A maker of small household appliances builds floor-care machines that several retail brands sell as their own. It lacks a mid-price robot vacuum cleaner that maps a flat by lidar. The people who use it have hard floors and short carpets, chair legs, pets that shed hair, and no wish to watch it work. It has to clean under furniture, turn out of narrow gaps, stop at stairs and when lifted, notice what it touches, and return to its dock. Emptying it and clearing hair should need no tools.

The maker's lines join modules that were tested beforehand, and it already stocks and tests 14.4 V packs. Its dock is finished: 24 V on two upward contacts, 65 mm apart, under the robot's nose. Use is indoors and dry, at 5 to 40 °C.

| Need | Target or limit |
|---|---|
| Volume | 100,000 a year |
| Works cost | at most €75 |
| Length and width, without bristles | at most 370 mm |
| Height | at most 110 mm |
| Mass, empty | at most 3.0 kg |
| Dust | at least 0.4 l, up to 0.4 kg |
| Driving speed | at least 0.25 m/s |
| Blower suction, sealed | at least 2,400 Pa |
| Full suction | 1.1 h, drawing 42 W |
| Mapping | 0.2 to 7 m, at least 4 scans a second |
| Unswept in a square corner | at most 40 mm |
| Door sills | 15 mm |
| Duty | 1,300 h of cleaning |
| Knocks and hand | 100 N sideways on the highest part, 100 N on a flank, 100 N down on the top |
| Foot | 600 N down on the highest part |
| Safety | IEC 60335-2-2; laser class 1 |

---

**What the numbers ask**

Full suction takes 42 W for 1.1 h, or 46 Wh. Four 3,400 mAh cells in series give 14.4 × 3.4 = 49 Wh. The blower takes 22 W and the roller motor about 10 W, which leaves 10 W for wheels, side brushes, lidar and boards.

The worst weight is 2.7 kg of robot with 0.4 kg of dust, 30 N in all. The foot is twenty times that, so it decides the structure round the lidar.

**A round body, with the roller between the wheels**

A D-shaped body has a wider mouth and better corners. At the 370 mm limit its front corners would sweep a radius of up to 185 × 1.414 = 262 mm, so it jams where a round body turns on the spot. I take the circle, 336 mm long and 328 mm wide.

The 140 mm roller lies between the drive wheels, 8 mm behind their axle. The bin fills the rear and slides out backwards. The battery sits ahead of the wheels, the caster ahead of that. A blower inside the bin would shorten the air path, but every emptying would then handle a motor and its contacts. It stays in the body, beside the bin's narrow front.

**Keeping the nose down**

Dust in the rear bin lifts the caster. With the bin empty I estimate 5 N on it. Full, it loses 3.92 N × 111 / 119 = 3.7 N and keeps 1.3 N. A steel bar of 20 × 92 × 16 mm, 0.23 kg, puts 2.1 N on the caster; without it the nose would rise with a full bin. Steel bar is cheap mass.

**Wheels that follow the floor**

Each gearbox is also the swing arm of its wheel and drops the wheel 26 mm. A spring pulls its horn with about 9.7 N, which is 9.7 × 44.5 / 58 = 7.4 N at the wheel. The lighter loaded wheel bears about 9.4 N, so on a level floor the arm rests on its upper stop and the body doesn't bob. At full drop the arm works a switch that stops the drives.

Climbing a 12 mm edge takes 14.6 N × 26 mm = 0.38 N m a wheel with the bin full; the drive is limited to 0.8 N m. Three spur stages give 52/12 × 46/12 × 42/12 = 58:1. At 84 rpm a 68 mm wheel runs 0.30 m/s. The wheel reaches over the gearbox's boss, so its middle lies 2.5 mm from that of the nearer bronze bush. That bush sees about 17 N on 5 × 5 mm, or 0.7 MPa.

The gearbox's cover holds the ends of two gear pins. In two round seats with 0.02 mm of room some would not fit, so one seat is a slot that gives 0.12 mm either way, as in the side gearboxes.

**The €75 and the gears**

Brushless gearmotors would outlast brushed ones, but five would take too much of the cost. Wheels, side brushes and roller get brushed motors with moulded gears. The side brushes' 39:1 trains use the same first and second gears as the wheels, so two moulds make 400,000 of each gear a year. The blower is the exception: 1,300 h at 28,000 rpm is 2.2 billion turns, too many for carbon brushes.

**A roller that floats, brushes that reach out**

A fixed roller would be too high on hard floor or too low on carpet. The deck swings on trunnions 55 mm ahead of the roller, which moves 5.8 mm up and 1.9 mm down. A 3:1 gear pair and a toothed belt of 36/14 give 7.7:1, so 1,000 rpm needs 7,700 from a 10,000 rpm motor. A rubber bellows joins the moving mouth to the wall of the bin's bay.

In a square corner, the corner lies 99 mm from the side brush's axis. Bristles reaching 66 mm leave 33 mm.

Hair winds round the side brushes too, and a screw in each would ask for a screwdriver. So the soft hub snaps over a 3.8 mm head at the end of its square shaft, through a hole of 3.4 mm. I estimate that the stretched rim presses with 3 MPa on π × 3.4 × 1.3 = 14 mm², or 42 N. On the head's slope of 30°, with friction, about 44 N pull the hub off, which a hand can do. Two slides in the gear's mould shape the neck behind the head.

**The lidar and the foot**

The head turns at 300 rpm, 23 million turns in 1,300 h. Slip rings would wear, so two coils carry its power and an optical link its data through the hollow centre. A motor on the axis would fill that hole; it stands beside and drives by a round belt, 5.6:1.

The fixed cap over the head has three narrow posts, since each one blinds the beam. At the windows a post has about 17.5 mm². If one took the whole foot, it would see 600 / 17.5 = 34 MPa before bending. Two props below the shell pass the load to the battery well once the roof has sunk 0.15 mm.

**A bumper that closes from below**

The bumper covers slightly more than the front half and moves back 4 mm. Two sprung levers trip optical switches after 1 mm. Its top flange rides in a trough under the top disc, while its foot must reach beneath the chassis, so one moulding couldn't be fitted. A separate strip screws on from below. The two arcs shrink differently, and the screws stand in radial slots that give each 0.5 mm either way.

The strip's underside rises from 9.7 to 12 mm over 7 mm and lifts the nose onto sills. At that slope a 15 mm ramp would be 16 mm long, on a strip 11 mm wide. So the model has 12 mm, still short of the sills' 15, and an upright face above it, which feels low obstacles.

**Mouldings, and what they ask**

At 100,000 a year nearly all housings and gears are injection moulded, with walls near 2 mm and draft on deep faces. Chassis, bottom cover and battery door are ABS. The upper shell, bumper and turret, which take the knocks, are PC-ABS. The bin is smoked clear PC, so that its level shows. Gear cases are glass-filled nylon, most gears and the wheels acetal. The roller core, blades and scraper are extruded and cut to length.

Motors, blower, range finder, pack, sensors, belts, bearings and screws are bought.

**Leads, assembly and service**

Wheel modules, side gearboxes, deck and lidar are built and tested on the bench. The lidar is screwed into the upper shell, the rest into the chassis. The main board follows. Leads to lidar, keys and bumper lie in loops, so they are plugged while the top or the bumper is held 100 mm off; eight screws from below close the top. The wheels' leads have slack for the drop.

The bin pulls out, the roller's guard unclips, and the caster and the side brushes pull off by hand. The battery door has two screws.

**Check against the brief**

- Volume: not shown. The processes suit it; cavities and cycle times must be worked out.
- Cost: not costed, which must be done before release. Brushed motors, shared gears and the plain steel bar serve it.
- Size: met, 336 × 328 × 97 mm within 370 × 370 × 110.
- Mass: met at an estimated 2.7 kg of 3.0 allowed.
- Dust: met, about 0.48 l below and behind the filter, for 0.4 l.
- Speed: met, 0.30 m/s for 0.25.
- Suction: met by the blower's rating, 2,700 Pa for 2,400.
- Running time: 49 / 42 = 1.17 h with a new pack at 42 W, only 6% over the 1.1 h: not shown. Draw and usable charge are to be tested, and the pack enlarged if they fall short.
- Mapping: met by the range finder's 0.15 to 8 m and 5 scans a second, for 0.2 to 7 m and 4, except behind the three posts.
- Corner: met on paper, 33 mm of 40.
- Sills: missed, about 12 mm. Even there, both wheels meeting the edge squarely would need a friction of 26/22 = 1.2, so it takes a run-up or a slanting approach. At the same friction 15 mm needs wheels of 68 × 15 / 12 = 85 mm, and these would raise the turret to 97 + 17 = 114 mm, over the limit. So before release the ramp must rise more steeply, to 15 mm, and the tyres need a deeper tread that hooks onto the edge; a test must show that the robot then climbs it. Over the same 7 mm such a ramp would reach 12.8 mm where the strip is hollowed down to 12.5 mm, to yield past the wheel housings. So the strip's section has to be worked out anew, and the tread's depth by trial.
- Duty: to be tested. The brushed motors are the doubt. The pack is another: 1,300 / 1.17 = 1,100 full discharges, where such cells are usually rated for 300 to 500, so spares must be planned.
- 100 N loads: to be tested. The bumper's flank is the weakest and may not bear a lasting push. Its stress must be worked out, and its wall thickened if need be.
- Foot: to be tested, at the turret's posts first. Their bending must be calculated before that, and may ask for thicker posts.
- Stairs and lifting: to be tested. The front sensors look 25 mm ahead of the trailing caster's contact, which asks for 0.3² / (2 × 0.025) = 1.8 m/s² plus reaction time.
- Dock: pads met, 65 mm apart; the way home is to be tested. With a full bin at most 1.3 N presses on the contacts, so the maker must be asked for their spring force.
- 5 to 40 °C: not shown; pack and motors are to be tested at both ends.
- No tools for emptying and hair: met, since bin, roller, caster and side brushes come off by hand. A test must show that the side brushes' clip holds on carpet.
- Safety: the laser is bought as class 1. Bars before the blower leave gaps of up to 5.3 mm. The rest is to be tested.

The nose remains a weak spot. With a full bin it is light, and on a steep ramp it may lift. The slope at which it does must be found before release, and may ask for a heavier bar. The changes for sills, due before release, are not in the model yet: it still has the 12 mm ramp and the shallower tread.

design.py (build123d, millimetres) builds the pieces and their assembly, and ends with product, the parts list, where each made piece names the folder of its shop programs. Its other words: bodies: what moves as one, the first standing still; joins: how the copies of a body hold; joints: a tree, each at 0 in the pose drawn; stops: copies that meet at the end of a range; couples: gears, screws, belts and cables; followers: pushed along until they touch; rolls: how it runs on the floor; springs: their two ends; cables: drawn only; order: each copy with the way it comes from, and how far; show: about six seconds of the product at work; along: threaded on before the wire is fixed; bends: pressed aside as the other moves; limbs: a latch, tab or flap that bends as part of its piece; yearly: how many are made in a year; spec: the ratings, loads, sizes and flows of such a product; drives: what moves each axis; tools: tool points with their payload. Part 1 of 4:

FILE: design.py
"""Robot vacuum cleaner with lidar. It drives toward -x; its left side is -y."""
import math

from build123d import *


LEFT, RIGHT = -1, 1
SIDES = (LEFT, RIGHT)
WALL, DRAFT, ROUND_DRAFT, LAND = 2, 0.5, 1, 2.9  # a land is the part of a seat without draft

# Body
BODY_R, SHOULDER_Z, LEAN = 162.5, 72, 1.5  # the side wall leans out below its shoulder
RIM_Z, RIM_CHAMFER, SEAM_Z = 75, 3, 17
DISC_R, TOP_Z = 152, 77
ROOF_Z, ROOF_UNDER, SHELL_WALL = 74.5, 72, 2.2
TROUGH_R, TROUGH_EDGE, TROUGH_Z, TROUGH_UNDER = 142, 152.5, 72.2, 69.9
SHELL_X, SKIRT_Z = 9.5, 16.2  # where the rear wall begins, and where it turns under
FLANGE_Z, PLINTH = 20.5, 0.3  # a band stands proud round the rear wall's foot; what lies behind the wall begins above it
UNDER_Z, FLOOR_Z, COVER_Z = 12, 14.5, 9.8
FRONT_R, FLANK_R, FLANK_X, COVER_R = 154, 157, -72, 144
TOWER_Z = 52  # chassis towers meet the shell's bosses
TOWERS = [(x, s * y) for x, y in ((-124, 76), (-52, 66), (18, 151.7), (90, 124)) for s in SIDES]
COVER_SCREWS = [(x, s * y) for x, y in ((-116, 47), (-73, 68), (-33, 68)) for s in SIDES]
PROP, COVER_PEG, COVER_PEG_D = (-62, 36), (-33, 0), 5  # two props carry a foot on the turret down to the chassis
VENT_ANGLE, VENT_W, VENT_TOP = 63, 56, 45.5
SLOT_PITCH, SLOT_L, SLOT_H, SLOT_ROWS, SLOT_ROW_PITCH, SLOT_Z, SLOT_FIELD = 7.2, 5.6, 2, 5, 4.5, 24, (-23.5, 8.5)

# Thread-forming screws: pilot, clearance hole and boss
SMALL_PILOT, SMALL_CLEAR, SMALL_BOSS = 1.7, 2.4, 4.6
PILOT, CLEAR, BOSS = 2.3, 3.2, 6.2
SMALL_HARD_PILOT, HARD_PILOT = 1.85, 2.45  # in PC, PC-ABS and filled nylon
SWITCH_PILOT = 1.5

# Bumper, about its own centre
BUMPER_X, BUMPER_TRAVEL, BUMPER_END, BUMPER_WALL, LIP_R = -4, 4, 8, 2.6, 153.6
BUMPER_SWING, BUMPER_LIP_R, YIELD_Y = 1, 154.8, 150  # a knock on a flank swings it about the far peg, 2.4 mm at its ends
BAND_Z, BAND_TOP, BAND_FOOT, BAND_T, BAND_END, BAND_STEP = 28, 53, 21, 1.5, -26, -41
RIB_Z, RIB_TOP, RIB_PROUD, RIB_END = 23, 26.8, 1.2, -45
STRIP_Z, STRIP_R, STRIP_TOWER_Z, BUMPER_BOSS_R, STRIP_ANGLES = 9.7, 153, 56, 156.3, (92, 138, 222, 268)
STRIP_TOWER_D, STRIP_WELL_D, STRIP_SLOT_L = 7.2, 5.2, 3.2  # each screw floats 0.5 either way, as strip and bumper shrink unlike
RAMP_W, RAMP_TOP = 7, 12  # the strip's underside lifts the nose onto a sill
GUIDE_PEG, GUIDE_PEG_D, GUIDE_TAB_R = (-136, 64), 5, 8.5
SENSOR_R, EYE_R, SENSOR_Z, BOARD_T = (147, 159.5), 153.7, 50, 1.6
FRONT_SENSOR, WALL_SENSOR, WALL_SENSOR_ANGLE = (26, 20), (7, 5), 53  # half arc and screw angle
LEVER_PIVOT, LEVER_Z, LEVER_T, NOSE_Y, NOSE_R, FLAG_X = (-141, 48), 28, 3, 22, 3, -126
LEVER_SPRING_X, LEVER_SPRING_L, LEVER_SPRING_D = -143, 14.5, 5
FORK_Z, FORK_EAR = 18.5, 7.5  # optical switch

# Turret and keys
LIDAR = (-48, 0)
TURRET_R, TURRET_Z, SLIT_Z, SLIT_TOP, POST_ANGLES, POST_ARC, POST_R = 36.3, 97, 79.5, 87, (60, 180, 300), 7, 33.6
SWIRL_COUNT, SWIRL_R, SWIRL_TURN = 60, (20, 33), -36
PILL_X, PILL_R, KEY_Y, KEY_D, KEY_TRAVEL = -124, 12, 13, 15, 0.25
PILL_SCREWS = [(s * 6.5, 0) for s in SIDES]
KEY_BOARD_Z, KEY_SWITCH_H, BEZEL_UNDER, KEY_PLAY = 68, 4.3, 75.7, 0.3

# Lidar, with x toward its motor
LIDAR_TURN, LIDAR_Z, LIDAR_MOTOR_X, LIDAR_EAR_R, LIDAR_EAR_ANGLES = 60, 61, 46.5, 39, (65, 140, 220, 295)
LIDAR_BEARING_Z, TABLE_Z, HOOD_R, HOOD_TOP, HEAD_SCREW_R, HOOD_ANGLES = 64.5, 74.3, 29.5, 93.5, 21.4, (0, 135, 225)
CORD_Z, CORD_D, TABLE_PITCH_R, CORD_PULLEY_R = 67.3, 2, 28, 5
BEAM_Z, OPTICS_Y, OPTICS_Z, LIDAR_BOARD_Z, LIDAR_BOARD_SCREWS = 83.3, 11, 77, 58, [(0, -13.5), (0, 13.5)]
CODE_R, CODE_T, CODE_Z, CODE_TEETH, CODE_ARC, PICKUP_SIZE = 21.5, 1.2, 65.5, 16, 9, (6, 4)  # the tooth of half the arc marks zero

# Motors: can, length, boss, boss height, shaft, screw pitch, thread
WHEEL_MOTOR = (27.7, 32.6, 10, 2, 2.3, 16, 2.5)
ROLLER_MOTOR = (27.7, 37.8, 10, 2, 2.3, 16, 2.5)
BRUSH_MOTOR = (24.4, 18, 6, 1.2, 2, 17, 2)
LIDAR_MOTOR = (24.4, 12.3, 6, 1.2, 2, 17, 2)
SHAFT_L, KNURL_PRESS = 8, 0.08  # the shafts are knurled and drawn plain

# Gear stages: module and teeth of the wheel; each is driven by a 12-tooth pinion
PINION_TEETH, SHIFT, BACKLASH = 12, 0.3, 0.08
STAGE_1, STAGE_2, WHEEL_STAGE, BRUSH_STAGE, ROLLER_STAGE = (0.5, 52), (0.6, 46), (0.8, 42), (0.8, 28), (0.5, 36)
CASE_WALL, CASE_DEPTH, CASE_T = 1.8, 15.2, 17  # from the motor's face
LAYER_1, LAYER_2, LAYER_3, IDLER_LAYER, WEB = (2.3, 5.3), (5.8, 9.3), (9.8, 14.8), (2.6, 6.1), 1.8
GEAR_PIN, PIN_PRESS, PIN_BOSS = 2, 0.02, 4.4  # blind seats shut each pin in
COVER_SEAT_D, COVER_SEAT_END = GEAR_PIN + 0.02, 16.1
PIN_RISES, ARM_PIN_RISES = (0, 0, 0), (0, 1.5)  # a wheel's second pin stands higher, so that the cover carries its end

# Wheel modules; places are x and z
WHEEL_R, WHEEL_W, ARM_Y, HUB_RECESS = 34, 16, 124, 1.2
TYRE_T, TYRE_STRETCH, TREAD_COUNT = 4.5, 1.2, 20
AXLE, ARM_PIVOT, ARM_MOTOR, ARM_DROP, FIRST_GEAR_ANGLE = (0, WHEEL_R), (-58, 19.5), (-49.7, 40), 25, -40
ARM_SCREWS = [(15.7, 20.8), (-14, 52.2), (-58, 45.5)]
HORN, HORN_R, HORN_FACE, AXLE_BOSS_L = (-61.5, 64), 3.2, -60, 9
HOUSING_X, HOUSING_Y, HOUSING_TOP, HUMP_Y, HOOD_X = (-67.5, 39.5), (81, 146), 57, (103.3, 126.5), -24
HOUSING_EARS, EAR_Z, HOUSING_R = [(-63.5, 76.5), (-32, 150), (44, 112)], 21, 158
SPRING_POST_X, ARM_SPRING_D, DROP_SWITCH = 24, 6.5, (-33.1, 122)
GUSSET_Z, GUSSET_R, POST_RIB_Z, POST_RIB_T = 59.5, 10, 62.5, 1.4  # they brace horn and post against the spring's pull

# Side brushes
BRUSH, BRUSH_ANGLE, BRUSH_ARMS, BRUSH_L, BRUSH_OFFSET, SLEEVE_L = (-88, 107), 97.5, 4, 65.5, 7, 28
TUFT_W, TUFT_Z, TUFT_T, TUFT_ROOT, SQUARE, SQUARE_Z = 4.2, 6.2, 2.2, 12, 5.6, 5.3
TUFT_DIP, SLEEVE_WALL, BRUSH_HUB_Z = 10, 0.9, 2.4  # the sleeves aim the tips 3 mm under the floor
CLIP_WEB, CLIP_HOLE, CLIP_NECK, CLIP_HEAD = 1.3, 3.4, 3.2, 3.8  # the soft hub snaps over a head on its shaft
BRUSH_CASE_ANGLE, BRUSH_CASE_SCREWS = 108, [(5.5, -15), (5.5, 15), (59.5, 0)]
PIN_FLOAT = 0.12  # a gearbox cover's seat for the first gear's pin is a slot toward the second
PLATE_SCREWS = [(44, s * 13) for s in SIDES]  # they close the gearbox, and their heads clock it in the chassis

# Brush deck; places are x and z
ROLLER, ROLLER_R, ROLLER_Y, CORE_R, CORE_BORE = (8, 20), 20, (-54, 86), 11, 9
PEG_L = 4  # the roller slides so far to come off its drive
DECK_PIVOT, DECK_FLOAT, DECK_Y, DECK_Z, TUNNEL_R, LEDGE_Z = (-47, 22), 6, (-60, 100.8), 7, 21.5, 17
DECK_SAG, DECK_STOP_X = 2, -25  # off the floor the deck hangs so many degrees lower
DECK_ARMS, DECK_LUGS, SKIRT_X = ((LEFT, -40), (RIGHT, 48)), [(10, 47), (28, 39)], (-17.2, 33.2)
DRIVE_ANGLE, BELT_PITCH, BELT_TEETH, BELT_CENTRES, BELT_W, BELT_AT, DRIVE_DEPTH = 150, 2, (14, 36), 29.16, 6, 6.6, 14.8
MOUTH_Y, MOUTH_Z, MOUTH_W, MOUTH_H, GUARD_Z, HOOK_Y = 15, 32.5, 70, 17, 4.5, (-28, 74)

# Bin and air way
BIN_X, BIN_STEP_X, BIN_Y, BIN_HALF, BIN_R = 51, 101, (-42, 96), 121, 163.8
BIN_Z, LID_Z, BIN_TOP, BAY_GAP, BIN_OUT = 14.7, 54, 61, 0.4, 150
BAY_FRONT, SEAL_T, SEAL_W = 3.5, 5, 8  # foam seals stand in the gap before the bin
LID_SEAL, LID_SEAL_Z, FRAME_SEAL, SQUEEZE, GRIP_X = (2, 2), LID_Z + 0.9, (3, 3), 0.3, 150  # foam tapes: width and thickness
LID_HINGE, HINGE_YS, HINGE_R, HINGE_L, CHEEK_W, HEEL = (48, LID_Z), (-28, 82), 2.6, 16, 4, (3.2, 1)
CHEEK_BORE = 1.99  # the knurl holds each pin of the lid, and its plain shank hardly stretches the PC
CATCH_X, CATCH_Z, CATCH_Y, FLAP_SIZE, FLAP_Z, FLAP_ROOT = (164, 165.7), 38, (9.5, 14.5), (78, 28, 1), 20, 24
FRAME_X, FRAME_Z, FRAME_WALL, FRAME_INSET, FILTER_H, FILTER_EDGE = (68, 115.5), 38.5, 1.6, 4.6, 10, 1.5
CHANNEL_X, CHANNEL_Y, SUMP_Y, SUMP_Z, PLEAT_PITCH = 128, (-93, -13.5), -63, 27, 2.5
LATCH_X, LATCH_Z, LATCH_W, LATCH_T, LATCH_SCREWS = 122, 56, 16, 2, [(126, -4.5), (126, 4.5)]
FAN, FAN_X, FAN_INLET, FAN_NECK, FAN_EAR_Z = (-78, 41), (60, 82), 21, 25, 44  # y and z
GRILLE_PITCH, GRILLE_BAR = 5.6, 1.2  # bars in the bay's wall keep fingers from the impeller
FAN_SPIGOT_D, FAN_SPIGOT_TOP = 5, FAN_EAR_Z + 4.2
FAN_EARS = [(54, FAN[0] + s * 21) for s in SIDES]
DUCT_X, DUCT_Y, DUCT_TOP, DUCT_EARS, FOAM_Y = (53, 84.4), -106, 45, [(48.5, -124), (48.5, -140)], -126

# Under the body
CASTER, CASTER_R, CASTER_TRAIL, CASTER_W, WELL_R, WELL_Z, STEM_TOP = (-125, 0), 12, 6, 18, 22, 33.2, 46
# A steel bar over the caster offsets the rear bin: the caster bears 5 N when that is empty, and over 1 N with 0.4 kg of dust
WEIGHT, WEIGHT_SIZE, WEIGHT_Z, WEIGHT_SCREW = (-110, 0), (20, 92, 16), WELL_Z + 2.3, (-104.5, 30)
PACK, PACK_SIZE, DOOR_Y = (-77, 0), (37, 74, 37), 43.3
PACK_TOP, PACK_ROOF, PACK_PLUG, PLUG_SIZE, BLADES = UNDER_Z + PACK_SIZE[2] + 0.5, 2.2, (PACK[0], 32.8), (7, 14), (-4, 0, 4)
PAD, PAD_W, PAD_T, PAD_TAB, PAD_SEAT = (-118, 32.5), 15, 0.4, 5, (21, 18)
CLIFFS, CLIFF_SIZE = {"front": (148, 166), "side": (148, 143.5), "rear": (154.3, 77)}, (6.4, 12)  # radius and angle; none looks at a brush's sleeves
BOARD_Z, BOARD_X, BOARD_Y, BOARD_CORNER = 56, (-138, -68), 66, 12
BOARD_SCREWS = [(x, s * y) for x, y in ((-84, 49), (-124, 19)) for s in SIDES]
SPEAKER, SPEAKER_D, BIN_SWITCH, BIN_SWITCH_Z, LEAD_Y = (66, 118), 28, (95, 110), 17, 98

# Sockets of the main board: the middle of the mouth and the way it faces
SOCKETS = {"battery": (BOARD_X[1], 45, 0), "roller": (BOARD_X[1], -48, 0), "bumper": (BOARD_X[0], 4, 180)}
PACK_PEG, PACK_PEG_D = (BOARD_X[1] - 5.2, SOCKETS["battery"][1]), 3  # the locating peg of a Molex Micro-Fit 3.0 header
SIDE_SOCKETS = {"wheel": (-80, BOARD_Y, 90), "rear": (-98, BOARD_Y, 90), "brush": (-110, BOARD_Y, 90),
    "sensors": (BOARD_X[0] + BOARD_CORNER / 2, BOARD_Y - BOARD_CORNER / 2, 135)}
LIDAR_SOCKET, UPRIGHT_TOP = (-72.5, -35), BOARD_Z + BOARD_T + 4.2
KEY_SOCKET, KEY_BOARD_Y, LINK_R, LINK_ANGLE, BUMPER_LEAD_ANGLE = (PILL_X, 41), (-21, 29), 150.2, 23.2, 8


def tan(degrees):
    return math.tan(math.radians(degrees))


def polar(r, degrees, about=(0, 0)):
    return about[0] + r * math.cos(math.radians(degrees)), about[1] + r * math.sin(math.radians(degrees))


def bearing(a, b):
    """The direction from a to b."""
    return math.degrees(math.atan2(b[1] - a[1], b[0] - a[0]))


def swung(point, degrees, about=(0, 0)):
    return polar(math.dist(point, about), bearing(about, point) + degrees, about)


def both(point):
    return [(point[0], s * point[1]) for s in SIDES]


def side_r(z):
    """Radius of the side wall at a height."""
    return BODY_R + (SHOULDER_Z - z) * tan(LEAN)


def centres(stage):
    return stage[0] * (stage[1] + PINION_TEETH) / 2


def ratio(*stages):
    return math.prod(teeth / PINION_TEETH for _, teeth in stages)


def knee(a, ra, b, rb):
    """The point ra from a and rb from b, left of the line from a to b."""
    d = math.dist(a, b)
    return polar(ra, bearing(a, b) + math.degrees(math.acos((ra**2 + d**2 - rb**2) / (2 * ra * d))), a)


# Shafts of each gear train, from the motor to the output
ARM_FIRST = polar(centres(STAGE_1), FIRST_GEAR_ANGLE, ARM_MOTOR)
ARM_TRAIN = [ARM_MOTOR, ARM_FIRST, knee(ARM_FIRST, centres(STAGE_2), AXLE, centres(WHEEL_STAGE)), AXLE]
BRUSH_TRAIN = [(sum(map(centres, (STAGE_1, STAGE_2, BRUSH_STAGE)[k:])), 0) for k in range(4)]
IDLER = polar(BELT_CENTRES, DRIVE_ANGLE, ROLLER)
DRIVE_MOTOR = polar(centres(ROLLER_STAGE), DRIVE_ANGLE, IDLER)
DRIVE_SCREWS = [polar(16.5, DRIVE_ANGLE + s * 50, ROLLER) for s in SIDES] + [polar(9.5, DRIVE_ANGLE, DRIVE_MOTOR)]
NOSE_X = BUMPER_X - math.sqrt((side_r(LEVER_Z + LEVER_T) - BUMPER_WALL - NOSE_R) ** 2 - NOSE_Y**2)
ARM_SPRING_Y, ARM_SPRING_X = ARM_Y + (CASE_DEPTH + CASE_T) / 2, (HORN[0] + HORN_R, SPRING_POST_X - 2)
LIDAR_EARS = [polar(LIDAR_EAR_R, a) for a in LIDAR_EAR_ANGLES]
ROOF_EARS = [(LIDAR[0] + x, y) for x, y in (swung(ear, LIDAR_TURN) for ear in LIDAR_EARS)]
CLIFF_PLACES = [Rot(0, 0, s * angle) * Pos(r, 0) for r, angle in CLIFFS.values() for s in SIDES]
SADDLES = [y + s * 4 for s, y in DECK_ARMS]
SADDLE_TOP, SADDLE_SCREW_X, SADDLE_PIN_X, TRUNNION_D = DECK_PIVOT[1] + 2.6, DECK_PIVOT[0] - 6.5, DECK_PIVOT[0] + 5, 5
BRUSH_MOTOR_Z = FLOOR_Z + CASE_T
SWITCH_PITCH, TERMINAL_PITCH, SWITCH_T, SWITCH_HINGE, SWITCH_LIFT, SWITCH_PRESSED = 6.5, 5.08, 5.8, (-5.4, 5.3), 12.5, 1.5  # 13 x 6 subminiature microswitch
DROP_SCREW, DROP_PEG = ((DROP_SWITCH[0], DROP_SWITCH[1] + s * SWITCH_PITCH / 2) for s in SIDES)
BIN_SWITCH_SCREW, BIN_SWITCH_PEG = ((BIN_SWITCH[0], BIN_SWITCH[1] + s * SWITCH_PITCH / 2) for s in SIDES)


# Outlines
def poly(points, r=0):
    face = Face(Wire.make_polygon(points))
    return face.fillet_2d(r, face.vertices()) if r else face


def rect(x0, x1, y0, y1, r=0):
    (x0, x1), (y0, y1) = sorted((x0, x1)), sorted((y0, y1))
    return poly([(x0, y0), (x1, y0), (x1, y1), (x0, y1)], r)


def centred(at, w, h, r=0):
    return rect(at[0] - w / 2, at[0] + w / 2, at[1] - h / 2, at[1] + h / 2, r)


def disc(at, r):
    return Face(Wire.make_circle(r, Plane(origin=at)))


def hull(*circles):
    """The outline of a band drawn tight round circles (centre, radius)."""
    def leaves(a, b):
        d = math.dist(a[0], b[0])
        return bearing(a[0], b[0]) - math.degrees(math.acos((a[1] - b[1]) / d)) if d > abs(a[1] - b[1]) else None

    here, angle, edges = max(circles, key=lambda c: c[0][0] + c[1] + 0.001 * c[0][1]), 0.06, []
    runs = []
    while True:
        turn, then = min((((leaves(here, c) - angle) % 360, c) for c in circles if leaves(here, c) is not None), key=lambda t: t[0])
        if angle + turn > 360.06:
            break
        runs.append((here, then, angle := angle + turn))
        here = then
    for (a, b, angle), (_, _, next_angle) in zip(runs, runs[1:] + runs[:1]):
        arc = (next_angle - angle) % 360
        edges.append(Edge.make_line(polar(a[1], angle, a[0]), polar(b[1], angle, b[0])))
        edges.append(Edge.make_three_point_arc(*(polar(b[1], angle + arc * k / 2, b[0]) for k in range(3))))
    return Face(Wire(edges))


def sector(r0, r1, a0, a1):
    inner, outer = ([polar(r, a) for a in (a0, (a0 + a1) / 2, a1)] for r in (r0, r1))
    return Face(Wire([Edge.make_three_point_arc(*outer), Edge.make_line(outer[2], inner[2]), Edge.make_three_point_arc(*inner[::-1]),
        Edge.make_line(inner[0], outer[0])]))


def hexagon(af):
    return poly([polar(af / math.sqrt(3), 60 * k) for k in range(6)])


def common(a, b, r=0):
    face = (a & b).faces()[0]
    return face.fillet_2d(r, face.vertices()) if r else face


def teeth(module, count, shift):
    """Involute teeth of 20 degrees, one of them centred on +x."""
    pitch, pressure = module * count / 2, math.radians(20)
    base, tip, root = pitch * math.cos(pressure), pitch + module * (0.95 + shift), pitch - module * (1.25 - shift)
    thick = module * (math.pi / 2 + 2 * shift * math.tan(pressure) - BACKLASH)

    def half(r):
        roll = math.acos(min(base / r, 1))
        return math.degrees(thick / (2 * pitch) + math.tan(pressure) - pressure - math.tan(roll) + roll)

    edges, step = [], 360 / count
    for k in range(count):
        up, down = ([polar(r, k * step + s * half(r)) for r in (root, (root + 1.5 * tip) / 2.5, tip)] for s in SIDES)
        edges += [Edge.make_three_point_arc(*up), Edge.make_line(up[2], down[2]), Edge.make_three_point_arc(*down[::-1]),
            Edge.make_line(down[0], polar(root, (k + 1) * step - half(root)))]
    return Face(Wire(edges))


# Features
def prism(outline, z0, z1, draft=DRAFT):
    """The outline at z0, extruded to z1 and narrowing by the draft."""
    solid = Solid.extrude(outline, Vector(0, 0, z1 - z0))
    if draft:
        walls = [f for f in solid.faces() if abs(f.normal_at().Z) < 0.5]
        solid = solid.draft(walls, Plane.XY, math.copysign(draft, z1 - z0))
    return solid.moved(Pos(0, 0, z0))


def slab(outline, z0, z1):
    return prism(outline, z0, z1, 0)


def block(x0, x1, y0, y1, z0, z1):
    return slab(rect(x0, x1, y0, y1), min(z0, z1), max(z0, z1))


def rod(at, z0, z1, d):
    return Solid.make_cylinder(d / 2, abs(z1 - z0), Plane(origin=(*at, min(z0, z1))))


def post(at, z0, z1, d, draft=DRAFT):
    """A drafted boss or core from its root z0 to its tip z1, where it is d across."""
    return turned([(0, z0), (d / 2 + abs(z1 - z0) * tan(draft), z0), (d / 2, z1), (0, z1)], at)


def pilot(at, z0, z1, d, draft=DRAFT, lead=0.3):
    """A hole from its mouth z0, with a lead-in."""
    return turned([(0, z0), (d / 2 + lead, z0), (d / 2, z0 + math.copysign(lead, z1 - z0)), (d / 2 - abs(z1 - z0) * tan(draft), z1), (0, z1)], at)


def lead_in(at, z, d, way, lead=0.3):
    """The chamfer at the mouth z of a bore that runs up (1) or down (-1) from there."""
    return turned([(0, z), (d / 2 + lead, z), (d / 2 - 0.1, z + way * (lead + 0.1)), (0, z + way * (lead + 0.1))], at)


def turned(profile, at=(0, 0), start=0, arc=360):
    """A profile of (radius, z) revolved about z."""
    return Solid.revolve(Face(Wire.make_polygon([(r, 0, z) for r, z in profile])), arc, Axis.Z).moved(Pos(*at) * Rot(0, 0, start))


def along_x(solid):
    """A feature drawn on y and z."""
    return solid.moved(Plane.YZ.location)


def along_y(solid):
    """A feature drawn on x and z, whose heights are -y."""
    return solid.moved(Plane.XZ.location)


def cut(features):
    add(features, mode=Mode.SUBTRACT)


def wall_cone(inset, z0, z1):
    """What lies inside the side wall's face, less an inset."""
    return turned([(0, z0), (side_r(z0) - inset, z0), (side_r(z1) - inset, z1), (0, z1)])


# ---------------------------------------------------------------- shell, top and keys
def vent_outline(gap):
    """The vent panel seen from outside."""
    half = VENT_W / 2 + gap
    return poly([(-half - 0.5, SEAM_Z - 10), (half + 0.5, SEAM_Z - 10), (half, VENT_TOP + gap), (-half, VENT_TOP + gap)], 2.5)


def bumper_room():
    return prism(rect(-200, SHELL_X + 0.6, -200, 200), SEAM_Z - 5, RIM_Z + 5)


def plinth():
    return turned([(side_r(SEAM_Z) - 1, SEAM_Z), (side_r(SEAM_Z) + PLINTH, SEAM_Z), (side_r(FLANGE_Z) + PLINTH, FLANGE_Z),
        (side_r(FLANGE_Z) - 1, FLANGE_Z)])


def make_upper_shell():
    rim = BODY_R - RIM_CHAMFER
    with BuildPart() as shell:
        add(turned([(0, ROOF_Z), (TROUGH_R - 1, ROOF_Z), (TROUGH_R, TROUGH_Z), (TROUGH_EDGE + 0.3, TROUGH_Z), (LIP_R, RIM_Z),
                    (rim - 3.4, RIM_Z), (rim - 3.2, RIM_Z - 0.5), (rim - 2.8, RIM_Z - 0.5), (rim - 2.6, RIM_Z),  # seam in the rim
                    (rim, RIM_Z), (BODY_R, SHOULDER_Z), (side_r(SEAM_Z), SEAM_Z), (side_r(SEAM_Z) - SHELL_WALL, SEAM_Z),
                    (side_r(71) - SHELL_WALL, 71),
                    (rim - 1, RIM_Z - 2.4), (LIP_R + 2, RIM_Z - 2.4), (LIP_R + 1, TROUGH_UNDER), (TROUGH_R - 1.6, TROUGH_UNDER),
                        (TROUGH_R - 2.6, ROOF_UNDER), (0, ROOF_UNDER)]))
        add(plinth())
        # returns that close the gaps behind the bumper's ends
        add([prism(rect(SHELL_X - 1, SHELL_X + 2.8, s * LIP_R, s * 170), ROOF_UNDER + 0.8, FLANGE_Z) & wall_cone(1, SEAM_Z, ROOF_UNDER + 0.8)
            for s in SIDES])
        cut(bumper_room() - rod((0, 0), TROUGH_UNDER - 1, RIM_Z + 6, 2 * (BUMPER_LIP_R - 3.4)))
        add(turned([(148.6, 70.5), (151, 70.5), (150.7, 63), (148.9, 63)], start=125, arc=110))  # front skirt
        cut(prism(rect(BIN_STEP_X, 180, -BIN_HALF - 0.8, BIN_HALF + 0.8), SEAM_Z - 1, BIN_TOP + BAY_GAP))
        cut([along_x(slab(vent_outline(0.2), 150, 170)).moved(Rot(0, 0, s * VENT_ANGLE)) for s in SIDES])
        # bosses, ribs over the bin, the deck's upper stop and the turret's props
        sleeves = [(PILL_X + x, y) for x, y in PILL_SCREWS]
        add([post(at, TROUGH_Z - 0.1, TOWER_Z, BOSS) for at in TOWERS] + [post(at, ROOF_Z - 1, LIDAR_Z + WALL, BOSS) for at in ROOF_EARS])
        add([post(at, ROOF_Z - 1, KEY_BOARD_Z, 7.6) for at in sleeves])
        add([prism(rect(BIN_X + 2, 132, y - 0.8, y + 0.8), ROOF_Z - 1, BIN_TOP + BAY_GAP) for y in (-28, 28, 84)])
        add([prism(rect(x - 0.8, x + 0.8, -100, 100), ROOF_Z - 1, ROOF_UNDER - 3) for x in (12, 40, 96)])
        stop_z = swung(ROLLER, DECK_FLOAT, DECK_PIVOT)[1] + TUNNEL_R + WALL
        tubes = [((ROLLER[0], 72), stop_z)] + [(at, PACK_TOP + PACK_ROOF + 0.15) for at in both(PROP)]
        add([post(at, ROOF_Z - 1, z, BOSS) for at, z in tubes])
        cut([pilot(at, TOWER_Z, TROUGH_UNDER - 1, HARD_PILOT) for at in TOWERS] + [pilot(at, LIDAR_Z + WALL, ROOF_UNDER, HARD_PILOT) for at in ROOF_EARS]
            + [post(at, z, ROOF_UNDER, 3) for at, z in tubes])
        add(slab(sector(HOOD_R + 1, TURRET_R - WALL + 0.1, -20, 20).moved(Pos(*LIDAR)), ROOF_Z - 1, RIM_Z))  # it locates the turret and takes the gate
        # openings for the lidar and the keys
        cut([rod(LIDAR, ROOF_UNDER - 1, RIM_Z, 2 * HOOD_R + 3)] + [rod(polar(POST_R, a, LIDAR), ROOF_UNDER - 1, RIM_Z, SMALL_CLEAR)
            for a in POST_ANGLES])
        cut([rod(at, ROOF_UNDER, RIM_Z, KEY_D + 2.6) for at in both((PILL_X, KEY_Y))])
        cut([post(at, RIM_Z, KEY_BOARD_Z + 1.2, SMALL_BOSS + 0.3) for at in sleeves] + [rod(at, KEY_BOARD_Z, RIM_Z, SMALL_CLEAR) for at in sleeves])
    return shell.part


def make_top_disc():
    with BuildPart() as top:
        with BuildSketch(Plane.XY.offset(ROOF_Z)):
            Circle(DISC_R)
            with Locations(LIDAR):
                Circle(TURRET_R + 2, mode=Mode.SUBTRACT)
            with Locations((PILL_X, 0)):
                SlotCenterToCenter(2 * KEY_Y, 2 * PILL_R + 0.5, rotation=90, mode=Mode.SUBTRACT)
        extrude(amount=TOP_Z - ROOF_Z)
        face = top.faces().sort_by(Axis.Z)[-1]
        chamfer(face.outer_wire().edges(), 1)
        chamfer([e for e in top.edges().group_by(Axis.Z)[-1] if abs(e.length - 2 * math.pi * (TURRET_R + 2)) < 1], 0.5)
    return top.part


def turret_room():
    return turned([(0, ROOF_Z), (TURRET_R - WALL + 0.3, ROOF_Z), (TURRET_R - WALL, TURRET_Z - 3.8), (TURRET_R - 3.8, TURRET_Z - WALL),
        (0, TURRET_Z - WALL)])


def make_turret_cap():
    mid, half = (SLIT_Z + SLIT_TOP) / 2, (SLIT_TOP - SLIT_Z) / 2
    slit = turned([(30, mid - half + 0.5), (40, mid - half - 0.3), (40, mid + half + 0.3), (30, mid + half - 0.5)], start=POST_ARC / 2,
        arc=120 - POST_ARC)
    slit = slit.fillet(3, [e for e in slit.edges().filter_by(GeomType.LINE) if e.length > 9.5])
    flanks = [[polar(SWIRL_R[0] + (SWIRL_R[1] - SWIRL_R[0]) * t, SWIRL_TURN * t**0.75 + side) for t in (0, 0.5, 1)] for side in (0, 2.6)]
    groove = Face(Wire([Edge.make_three_point_arc(*flanks[0]), Edge.make_line(flanks[0][2], flanks[1][2]),
        Edge.make_three_point_arc(*flanks[1][::-1]), Edge.make_line(flanks[1][0], flanks[0][0])]))
    outside = turned([(0, ROOF_Z), (TURRET_R + 0.3, ROOF_Z), (TURRET_R, TURRET_Z - RIM_CHAMFER), (TURRET_R - RIM_CHAMFER, TURRET_Z), (0, TURRET_Z)])
    with BuildPart() as cap:
        add(outside)
        cut(turret_room())
        cut([slit.moved(Rot(0, 0, a)) for a in POST_ANGLES])
        add([post(polar(POST_R, a), TURRET_Z - 1, ROOF_Z, SMALL_BOSS - 0.3) & outside for a in POST_ANGLES])
        cut([pilot(polar(POST_R, a), ROOF_Z, ROOF_Z + 14, SMALL_HARD_PILOT) for a in POST_ANGLES])
        with PolarLocations(0, SWIRL_COUNT):
            cut(slab(groove, TURRET_Z - 0.2, TURRET_Z + 1))
    return cap.part


def pill(r):
    return hull(((0, -KEY_Y), r), ((0, KEY_Y), r))


def make_key_bezel():
    with BuildPart() as bezel:
        add(slab(pill(PILL_R), ROOF_Z, TOP_Z + 0.4))
        chamfer(bezel.edges().group_by(Axis.Z)[-1], 0.4)
        cut(slab(pill(PILL_R - 1.6), TOP_Z - 0.2, TOP_Z + 1))  # a fine groove inside the rim
        add(slab(pill(PILL_R - 2.1), TOP_Z - 0.3, TOP_Z + 0.3))
        cut(slab(pill(PILL_R - 2.6), ROOF_Z, BEZEL_UNDER))
        add([post(at, BEZEL_UNDER, KEY_BOARD_Z + 1.2, SMALL_BOSS - 0.1) for at in PILL_SCREWS])
        cut([pilot(at, KEY_BOARD_Z + 1.2, BEZEL_UNDER, SMALL_PILOT) for at in PILL_SCREWS])
        cut([rod(at, ROOF_Z, TOP_Z + 1, KEY_D + 0.4) for at in both((0, KEY_Y))])
    return bezel.part


def make_key():
    r, foot, flange = KEY_D / 2, KEY_BOARD_Z + KEY_SWITCH_H, BEZEL_UNDER - KEY_PLAY
    with BuildPart() as key:
        add(turned([(0, TOP_Z + 0.4), (r - 1, TOP_Z + 0.6), (r - 0.3, TOP_Z + 0.6), (r - 0.05, TOP_Z + 0.3), (r, flange), (r + 0.95, flange),
            (r + 1, ROOF_Z - 0.6),
                    (r - 1.2, ROOF_Z - 0.6), (r - 1.3, BEZEL_UNDER + 0.2), (1.3, BEZEL_UNDER + 0.2), (1.2, foot), (0, foot)]))
    return key.part


def make_vent_panel():
    """It faces +x."""
    low, high = SLOT_FIELD
    slots = []
    for row in range(SLOT_ROWS):
        for k in range(-3, 4):
            y = (low + high) / 2 + (k + row % 2 / 2) * SLOT_PITCH
            y0, y1, z = max(y - SLOT_L / 2, low - 0.2 * (row % 2)), min(y + SLOT_L / 2, high + 0.2 * (row % 2)), SLOT_Z + row * SLOT_ROW_PITCH
            if y1 - y0 > 0.9:
                slots.append(along_x(slab(rect(y0, y1, z - SLOT_H / 2, z + SLOT_H / 2, 0.45), 150, 170)))
    with BuildPart() as panel:
        add(along_x(slab(vent_outline(0), 150, 170)) & wall_cone(0.2, SEAM_Z + 0.1, 60))
        add(along_x(slab(vent_outline(0), 150, 170)) & plinth() & block(150, 170, -40, 40, SEAM_Z + 0.1, 60))
        add(along_x(slab(rect(-VENT_W / 2 - 3, VENT_W / 2 + 3, FLANGE_Z, VENT_TOP + 3, 2), 150, 170)) & wall_cone(SHELL_WALL, SEAM_Z, 60))  # flange behind the wall
        cut(along_x(slab(rect(-VENT_W / 2 + 1.5, VENT_W / 2 - 1.5, 0, VENT_TOP - 1.5, 1), 140, 170)) & wall_cone(SHELL_WALL - 0.1, 0, 60))
        cut(wall_cone(SHELL_WALL + 1.3, FLANGE_Z, 60))
        cut(wall_cone(SHELL_WALL - 0.1, 0, FLANGE_Z))
        cut(slots)
    return panel.part


# ---------------------------------------------------------------- bumper
def band_shape(gap):
    """The window band, or with a gap its recess. Its ends reach lower than its middle."""
    def ring(z0):
        return turned([(side_r(z0 - gap) - BAND_T, z0 - gap), (side_r(z0) + 30 * gap, z0 - 0.1 - 3 * gap),
            (side_r(BAND_TOP) + 30 * gap, BAND_TOP + 0.1 + 3 * gap), (side_r(BAND_TOP + gap) - BAND_T, BAND_TOP + gap)], start=90, arc=180)
    middle = ring(BAND_Z) & block(-180, BAND_STEP - gap, -180, 180, 0, 80)
    return [middle, *(ring(BAND_FOOT) & block(BAND_STEP - gap, BAND_END + gap, 0, s * 180, 0, 80) for s in SIDES)]


def sensor_screws(board, turn):
    return [polar(BUMPER_BOSS_R, turn + s * board[1]) for s in SIDES]


SENSOR_BOSSES = sensor_screws(FRONT_SENSOR, 180) + [at for s in SIDES for at in sensor_screws(WALL_SENSOR, 180 - s * WALL_SENSOR_ANGLE)]
STRIP_TOWERS = [polar(BUMPER_BOSS_R, a) for a in STRIP_ANGLES]


def bumper_ends():
    return prism(rect(BUMPER_END - 0.6, 200, -200, 200), SEAM_Z - 10, RIM_Z + 1)


def make_bumper():
    lip, rim, under = BUMPER_LIP_R, BODY_R - RIM_CHAMFER, RIM_Z - WALL
    with BuildPart() as bumper:
        add(turned([(lip, under), (lip, RIM_Z - 0.5), (lip + 0.5, RIM_Z), (rim, RIM_Z), (BODY_R, SHOULDER_Z), (side_r(SEAM_Z), SEAM_Z),
                    (side_r(SEAM_Z) - BUMPER_WALL, SEAM_Z), (side_r(under - 1.2) - BUMPER_WALL, under - 1.2), (rim - 0.8, under)], start=80, arc=200))
        cut(bumper_ends())
        cut(band_shape(0.15))
        rib = [(side_r(RIB_Z) - 1, RIB_Z - 0.2), (side_r(RIB_Z) + RIB_PROUD - 0.4, RIB_Z + 0.2), (side_r(RIB_Z) + RIB_PROUD, RIB_Z + 0.7),
               (side_r(RIB_Z) + RIB_PROUD, RIB_TOP - 0.7), (side_r(RIB_Z) + RIB_PROUD - 0.4, RIB_TOP - 0.2), (side_r(RIB_Z) - 1, RIB_TOP + 0.2)]
        add(turned(rib, start=90, arc=180) & block(-180, RIB_END, -180, 180, 0, 80))
        # sensor windows behind the band
        cut([along_x(slab(centred((y, 44), 30, 12, 2), -170, -140)) for y in (-34, 0, 34)])
        cut([along_y(slab(centred((polar(BODY_R, 180 - WALL_SENSOR_ANGLE)[0], 44), 18, 12, 2), s * 110, s * 150)) for s in SIDES])
        # a flange that rides in the shell's trough, and bosses
        add(slab(sector(TROUGH_R + 3, lip + 0.8, 98, 262), TROUGH_Z + 0.1, ROOF_Z - 0.7))
        add([post(at, under + 0.5, STRIP_TOWER_Z, SMALL_BOSS) for at in STRIP_TOWERS] + [post(at, under + 0.5, SENSOR_Z, SMALL_BOSS)
            for at in SENSOR_BOSSES])
        cut([pilot(at, STRIP_TOWER_Z, STRIP_TOWER_Z + 14, SMALL_HARD_PILOT) for at in STRIP_TOWERS]
            + [pilot(at, SENSOR_Z, SENSOR_Z + 14, SMALL_HARD_PILOT) for at in SENSOR_BOSSES])
    return bumper.part


def make_window_band():
    with BuildPart() as band:
        add(band_shape(0))
    return band.part


def make_bumper_strip():
    r, top = side_r(SEAM_Z), STRIP_Z + WALL
    inner = r - BUMPER_WALL - 2.2  # a tapered lip backs the bumper's foot against a knock
    peg_x = GUIDE_PEG[0] - BUMPER_X
    with BuildPart() as strip:
        add(turned([(STRIP_R, STRIP_Z), (r - RAMP_W, STRIP_Z), (r, RAMP_TOP), (r + 0.2, SEAM_Z - 0.5), (r - BUMPER_WALL - 0.2, SEAM_Z - 0.5),
                    (r - BUMPER_WALL - 1, SEAM_Z + 2), (inner, SEAM_Z + 2), (inner - 0.1, top), (STRIP_R, top)], start=80, arc=200))
        cut(prism(rect(BUMPER_END - 0.1, 200, -200, 200), SEAM_Z + 3, STRIP_Z - 1))
        relief = [(inner - 1, top), (inner + 1.9, top + 0.8), (inner + 2, SEAM_Z + 3), (inner - 1, SEAM_Z + 3)]
        cut([turned(relief, start=a, arc=26) for a in (95, 239)])  # room to yield past the wheel housings
        # slotted tabs that guide the bumper and end its travel
        add([slab(hull(((peg_x, y), GUIDE_TAB_R), ((peg_x - 6, y), GUIDE_TAB_R)), STRIP_Z, top) for _, y in both(GUIDE_PEG)])
        cut([slab(rect(peg_x - GUIDE_PEG_D / 2 - BUMPER_TRAVEL, peg_x + GUIDE_PEG_D / 2, y - 2.75, y + 2.75, 2.4), STRIP_Z, top)
            for _, y in both(GUIDE_PEG)])
        # screw towers on feet flush with the underside, with wells for the heads and radial slots
        foot_d = STRIP_TOWER_D + 2 * (STRIP_TOWER_Z - top) * tan(DRAFT)
        under_ramp = turned([(r - RAMP_W, STRIP_Z), (r, STRIP_Z), (r, RAMP_TOP)])
        add([rod(at, STRIP_Z, top, foot_d) - under_ramp for at in STRIP_TOWERS])
        add([post(at, top, STRIP_TOWER_Z, STRIP_TOWER_D) for at in STRIP_TOWERS])
        cut([post(at, STRIP_Z, STRIP_TOWER_Z - 1.6, STRIP_WELL_D) for at in STRIP_TOWERS])
        slot_ends = [BUMPER_BOSS_R + s * (STRIP_SLOT_L - SMALL_CLEAR) / 2 for s in SIDES]
        cut([slab(hull(*((polar(end, a), SMALL_CLEAR / 2) for end in slot_ends)), STRIP_Z, STRIP_TOWER_Z) for a in STRIP_ANGLES])
    return strip.part


# ---------------------------------------------------------------- bin
def bin_plan(inset, gap=0):
    """With a gap, an outline that keeps this distance from the one at the inset."""
    r, inset = 3.5 - inset / 2, inset + gap
    x, step, half, (y0, y1) = BIN_X + inset, BIN_STEP_X + inset, BIN_HALF - inset, (BIN_Y[0] + inset, BIN_Y[1] - inset)
    plan = poly([(x, y0), (step, y0), (step, -half), (180, -half), (180, half), (step, half), (step, y1), (x, y1)])
    face = common(plan, disc((0, 0), BIN_R - inset).moved(Rot(0, 0, 180)))
    hollow = [(step, y0), (step, y1)]
    face = face.fillet_2d(r - gap, [v for v in face.vertices() if all(math.dist((v.X, v.Y), at) > 1 for at in hollow)])
    return face.fillet_2d(r + gap, [v for v in face.vertices() if any(math.dist((v.X, v.Y), at) < 0.01 for at in hollow)])


def hinge_pin(y, d):
    return along_y(rod(LID_HINGE, -y - HINGE_L / 2, -y + HINGE_L / 2, d))


def catch_window():
    return prism(rect(CATCH_X[0] - 0.1, 170, -CATCH_Y[0], CATCH_Y[0]), LID_Z, CATCH_Z)

def make_bin():
    (x, z), ledge = LID_HINGE, LID_SEAL_Z - LID_SEAL[1] * (1 - SQUEEZE)
    with BuildPart() as tub:
        add(prism(bin_plan(0), LID_Z, BIN_Z))
        chamfer(tub.edges().group_by(Axis.Z)[0], 1)
        cut([prism(bin_plan(WALL), LID_Z, BIN_Z + WALL), slab(bin_plan(WALL, -1), ledge, LID_Z)])  # with the seal's ledge
        # a rib that presses the bin switch, the teeth for the lid's catch, and a dent for the fingers
        add(prism(centred((BIN_STEP_X + 0.2, BIN_SWITCH[1] - 5), 1.5, 3), LID_Z, BIN_Z + 2))
        add([prism(rect(BIN_R - 0.9, CATCH_X[0] + 0.95, y - 0.75, y + 0.75), LID_Z, CATCH_Z + 0.05) for y in (-5, 0, 5)])
        add(prism(centred((GRIP_X, 0), 14 + 2 * WALL, 36 + 2 * WALL, 5 + WALL), BIN_Z + 1, BIN_Z + 4 + WALL, 10))
        cut(prism(centred((GRIP_X, 0), 14, 36, 5), BIN_Z, BIN_Z + 4, 10))
        # the hinges' cheeks, and stepped ribs that carry and centre the filter's frame
        for y in HINGE_YS:
            add([along_y(slab(outline, -y + s * HINGE_L / 2, -y + s * (HINGE_L / 2 - CHEEK_W))) for s in SIDES
                for outline in (disc(LID_HINGE, HINGE_R), rect(x, BIN_X + 0.8, z - HINGE_R, z))])
            cut(hinge_pin(y, CHEEK_BORE))
        for y, s in zip(BIN_Y, (1, -1)):
            add([prism(rect(u - 0.9, u + 0.9, y + s, y + s * (FRAME_INSET + out)), BIN_Z + 1, top) for u in (FRAME_X[0] + 6, BIN_STEP_X - 6)
                for out, top in ((2.6, FRAME_Z), (0.1, FRAME_Z + 6))])
        # the dirt inlet and the air outlet
        cut(along_x(slab(centred((MOUTH_Y, MOUTH_Z), MOUTH_W + 2, MOUTH_H + 3, 4), BIN_X - 1, BIN_X + 4)))
        cut(along_x(rod(FAN, BIN_STEP_X - 1, BIN_STEP_X + 3, FAN_INLET)))
    return tub.part


def make_bin_lid():
    """It swings up on two pins at the front; at the rear a loop swings in at 10 degrees and snaps under the bin's teeth. A fingertip flicks it off."""
    (x, z), (x0, x1), (y0, y1) = LID_HINGE, CATCH_X, CATCH_Y
    half = HINGE_L / 2 - CHEEK_W - 0.2
    with BuildPart() as lid:
        add(prism(bin_plan(0), LID_Z, BIN_TOP))
        chamfer(lid.edges().group_by(Axis.Z)[-1], 1)
        cut(prism(bin_plan(WALL, 1.2), LID_Z, BIN_TOP - WALL))
        # the latch's pocket, and the rebate for the seal
        add(prism(rect(LATCH_X - 3, BIN_R - 1.4, -LATCH_W / 2 - 2.5, LATCH_W / 2 + 2.5, 0.5), BIN_TOP - 1, LID_Z + 0.1))
        cut(slab(bin_plan(WALL, -1), LID_Z, LID_SEAL_Z) - slab(bin_plan(WALL, 1.3), LID_Z, LID_SEAL_Z))
        add([post(at, LATCH_Z - 1, LATCH_Z - 6.5, SMALL_BOSS) for at in LATCH_SCREWS])
        cut(prism(rect(LATCH_X - 0.4, 180, -LATCH_W / 2 - 0.5, LATCH_W / 2 + 0.5, 1), BIN_TOP, LATCH_Z, 1))
        cut([pilot(at, LATCH_Z, LATCH_Z - 5.5, SMALL_HARD_PILOT) for at in LATCH_SCREWS])
        # the catch, and knuckles whose heels stop the open lid
        add([prism(rect(x0, x1, -y1, y1), LID_Z, CATCH_Z - 4)] + [prism(rect(BIN_R - 1.1, x1, s * y0, s * y1), LID_Z, LID_Z + 2.5) for s in SIDES])
        cut(catch_window())
        add(prism(rect(x1 - 1, x1 + 1.4, 1 - y0, y0 - 1), CATCH_Z - 2.4, CATCH_Z - 4))
        for y in HINGE_YS:
            add([along_y(slab(outline, -y - half, -y + half))
                for outline in (hull((LID_HINGE, HINGE_R), ((x - HEEL[0], z), HEEL[1])), rect(x, BIN_X + 0.8, z, z + HINGE_R))])
            cut(hinge_pin(y, 2.15))
    return lid.part


def make_lid_seal():
    """Foam tape in the lid's rebate. The bin's ledge presses on its face."""
    with BuildPart() as seal:
        add(slab(bin_plan(WALL, -0.9), LID_SEAL_Z - LID_SEAL[1], LID_SEAL_Z))
        cut(slab(bin_plan(WALL, LID_SEAL[0] - 0.9), LID_SEAL_Z - LID_SEAL[1], LID_SEAL_Z))
    return seal.part


def make_inlet_flap():
    """Its top strip is bonded inside the bin. The air bends it open; at rest it lies on the inlet and keeps the dirt in."""
    w, h, t = FLAP_SIZE
    with BuildPart() as flap:
        add(slab(rect(-w / 2, w / 2, 0, h, 2), 0, t))
    return flap.part


FRAME_Y = (BIN_Y[0] + FRAME_INSET, BIN_Y[1] - FRAME_INSET)
FRAME_TOP, FILTER_Z, CHANNEL_FRONT = BIN_TOP - WALL - FRAME_SEAL[1] * (1 - SQUEEZE), FRAME_Z + FRAME_WALL, BIN_STEP_X + FRAME_INSET


def frame_plan(inset):
    """The filter's well across the bin's nose, and the channel that leads from it to the outlet."""
    (x0, x1), (y0, y1), (v0, v1), i = FRAME_X, FRAME_Y, CHANNEL_Y, inset
    return poly([(x0 + i, y0 + i), (CHANNEL_FRONT + i, y0 + i), (CHANNEL_FRONT + i, v0 + i), (CHANNEL_X - i, v0 + i), (CHANNEL_X - i, v1 - i),
        (x1 - i, v1 - i), (x1 - i, y1 - i), (x0 + i, y1 - i)])


def filter_plan(inset):
    return rect(FRAME_X[0] + inset, FRAME_X[1] - inset, FRAME_Y[0] + inset, FRAME_Y[1] - inset)


def frame_room(inset):
    """The frame's outside, or with its wall as the inset, its inside."""
    sump = prism(frame_plan(inset), FRAME_TOP, SUMP_Z + inset) & prism(rect(0, 180, -180, SUMP_Y - inset), FRAME_TOP, SUMP_Z)
    return prism(frame_plan(inset), FRAME_TOP, FRAME_Z + inset) + sump


def make_filter_frame():
    """It holds the filter level above the dirt. The air rises through it, and runs under the lid to the outlet."""
    top = FILTER_Z + FILTER_H
    with BuildPart() as frame:
        add([frame_room(0), along_x(prism(disc(FAN, FAN_INLET / 2 + 1.3), CHANNEL_FRONT + 1, BIN_STEP_X)) & prism(bin_plan(WALL, 0.03), LID_Z, BIN_Z)])
        cut(frame_room(FRAME_WALL))
        add(prism(filter_plan(0), FILTER_Z, top) & frame_room(0))
        cut([prism(filter_plan(FRAME_WALL), FRAME_TOP, FILTER_Z), slab(filter_plan(FRAME_WALL + FILTER_EDGE + 0.5), FRAME_Z, FILTER_Z)])
        cut(along_x(rod(FAN, BIN_STEP_X, CHANNEL_FRONT + 3, FAN_INLET)))
    return frame.part


def make_frame_seal():
    """Foam tape under the lid, on the rim of the filter's frame."""
    (w, t), top = FRAME_SEAL, BIN_TOP - WALL
    with BuildPart() as seal:
        add(slab(frame_plan((FRAME_WALL - w) / 2), top - t, top))
        cut(slab(frame_plan((FRAME_WALL + w) / 2), top - t, top))
    return seal.part


# ---------------------------------------------------------------- side brushes
def tuft_z(x):
    """The height of a bundle's underside, as its sleeve aims it."""
    return TUFT_Z - (x - TUFT_ROOT) * tan(TUFT_DIP)


def sleeve_plan(side):
    return prism(poly([(x, side * BRUSH_OFFSET + v) for x, v in ((0, -3.8), (SLEEVE_L, -3), (SLEEVE_L, 3), (0, 3.8))]), BRUSH_HUB_Z, COVER_Z, 1)


def make_left_brush_hub():
    z, top = BRUSH_HUB_Z, TUFT_Z + TUFT_T + SLEEVE_WALL
    under = [(x, tuft_z(max(x, TUFT_ROOT)) - SLEEVE_WALL) for x in (-1, TUFT_ROOT, SLEEVE_L + 1)]
    sleeve = along_y(slab(poly(under + [(x, v + TUFT_T + 2 * SLEEVE_WALL) for x, v in under[::-1]]), -20, 20)) & sleeve_plan(LEFT)
    with BuildPart() as hub:
        add(turned([(0, z), (5.5, z), (5.6, 7.2), (8, 7.2), (8.6, z), (11, z), (10.6, 7.5), (8, top), (0, top)]))
        with PolarLocations(0, BRUSH_ARMS):
            add(sleeve)
            cut(along_y(slab(tuft_outline(), BRUSH_OFFSET - TUFT_W / 2, BRUSH_OFFSET + TUFT_W / 2)))
        cut([prism(centred((0, 0), SQUARE + 0.2, SQUARE + 0.2), COVER_Z, SQUARE_Z), rod((0, 0), 0, COVER_Z, CLIP_HOLE),
            rod((0, 0), 0, SQUARE_Z - CLIP_WEB, 5)])
    return hub.part


def make_right_brush_hub():
    with BuildPart() as hub:
        add(make_left_brush_hub())
        mirror(about=Plane.XZ, mode=Mode.REPLACE)
    return hub.part


def tuft_outline():
    """Straight in its sleeve; from there the floor bends it up."""
    free = SLEEVE_L + 1
    low, high = ([(x, z + t) for x, z in ((TUFT_ROOT, TUFT_Z), (free, tuft_z(free)), ((free + BRUSH_L) / 2, tuft_z(free) / 4), (BRUSH_L, 0))]
        for t in (0, TUFT_T))
    return Face(Wire([Edge.make_line(*low[:2]), Edge.make_three_point_arc(*low[1:]), Edge.make_line(low[3], high[3]),
        Edge.make_three_point_arc(*high[:0:-1]), Edge.make_line(high[1], high[0]), Edge.make_line(high[0], low[0])]))


def make_tuft():
    """A bundle of bristles, as it lies pressed on the floor."""
    with BuildPart() as tuft:
        add(along_y(slab(tuft_outline(), -TUFT_W / 2, TUFT_W / 2)))
    return tuft.part


def make_bin_latch():
    """A leaf whose hook catches behind the shell's rear wall; the thumb presses its tip down."""
    root, tip, t, top = LATCH_X + 9, BIN_R + 2.5, LATCH_T, BIN_TOP - 0.2
    catch = side_r(BIN_TOP + 1) - SHELL_WALL - 0.5
    side = [(LATCH_X, LATCH_Z), (root, LATCH_Z), (catch - 8, top - t), (tip, top - t), (tip, top), (catch, top), (catch, top + 0.6),
        (catch - 0.15, top + 2), (catch - 1, top + 2), (catch - 5.5, top), (catch - 8.2, top), (root - 0.2, LATCH_Z + t), (LATCH_X, LATCH_Z + t)]
    with BuildPart() as latch:
        with BuildSketch(Plane.XZ):
            Polygon(*side, align=None)
        extrude(amount=LATCH_W / 2, both=True)
        cut([rod(at, LATCH_Z, BIN_TOP, SMALL_CLEAR) for at in LATCH_SCREWS])
    return latch.part


FILTER_INSET = FRAME_WALL + FILTER_EDGE - 0.25  # the foam edge is squeezed in


def make_filter():
    """48 pleats give 340 cm2 of paper."""
    (x0, x1), (y0, y1), top, rim = FRAME_X, FRAME_Y, FILTER_Z + FILTER_H, FILTER_INSET + 1
    count = int((y1 - y0 - 2 * FILTER_INSET) / PLEAT_PITCH)
    ys = [(y0 + y1) / 2 + (k - count + 1) * PLEAT_PITCH / 2 for k in range(1, 2 * count - 2)]
    with BuildPart() as cartridge:
        add(slab(filter_plan(FILTER_INSET), FILTER_Z, top))
        cut([along_x(slab(poly([(y - 1, z), (y, z + s * (FILTER_H - 1)), (y + 1, z)]), x0 + rim, x1 - rim))
            for z, s, row in ((FILTER_Z, 1, ys[::2]), (top, -1, ys[1::2])) for y in row])
        add(block(x0 + FILTER_INSET, x0 + rim, 20, 35, top, top + 5))  # pull tab
    return cartridge.part


def make_filter_edge():
    with BuildPart() as edge:
        add(slab(filter_plan(FILTER_INSET - FILTER_EDGE), FILTER_Z, FILTER_Z + FILTER_H))
        cut(slab(filter_plan(FILTER_INSET), FILTER_Z, FILTER_Z + FILTER_H))
    return edge.part


# ---------------------------------------------------------------- chassis
def in_brush_case(side, at):
    """Where a point of a side gearbox lies in the plan."""
    x, y = swung(at, -side * BRUSH_CASE_ANGLE)
    return BRUSH[0] + x, side * BRUSH[1] + y


def mouth(grow):
    return centred((MOUTH_Y, MOUTH_Z), MOUTH_W + 2 * grow, MOUTH_H + 2 * grow, 3 + grow)


def bay_plan(out, front):
    x, step, half, (y0, y1) = BIN_X - front, BIN_STEP_X - front, BIN_HALF + out, (BIN_Y[0] - out, BIN_Y[1] + out)
    return poly([(x, y0), (step, y0), (step, -half), (180 - out, -half), (180 - out, half), (step, half), (step, y1), (x, y1)], 1 + out)


def bay_windows():
    """The window for the dirt, and the sunk grille before the fan."""
    x, r = BIN_STEP_X - BAY_FRONT, FAN_INLET / 2 + 1
    bars = [prism(rect(x - 7, x - 0.6, y - GRILLE_BAR / 2, y + GRILLE_BAR / 2), FAN[1] - r - 1, FAN[1] + r + 1, 0)
        for y in (FAN[0] + k * GRILLE_PITCH for k in (-1, 0, 1))]
    return [along_x(slab(mouth(1), BIN_X - 6, 200)), along_x(rod(FAN, x - 2.5, 200, 2 * r)) - bars]
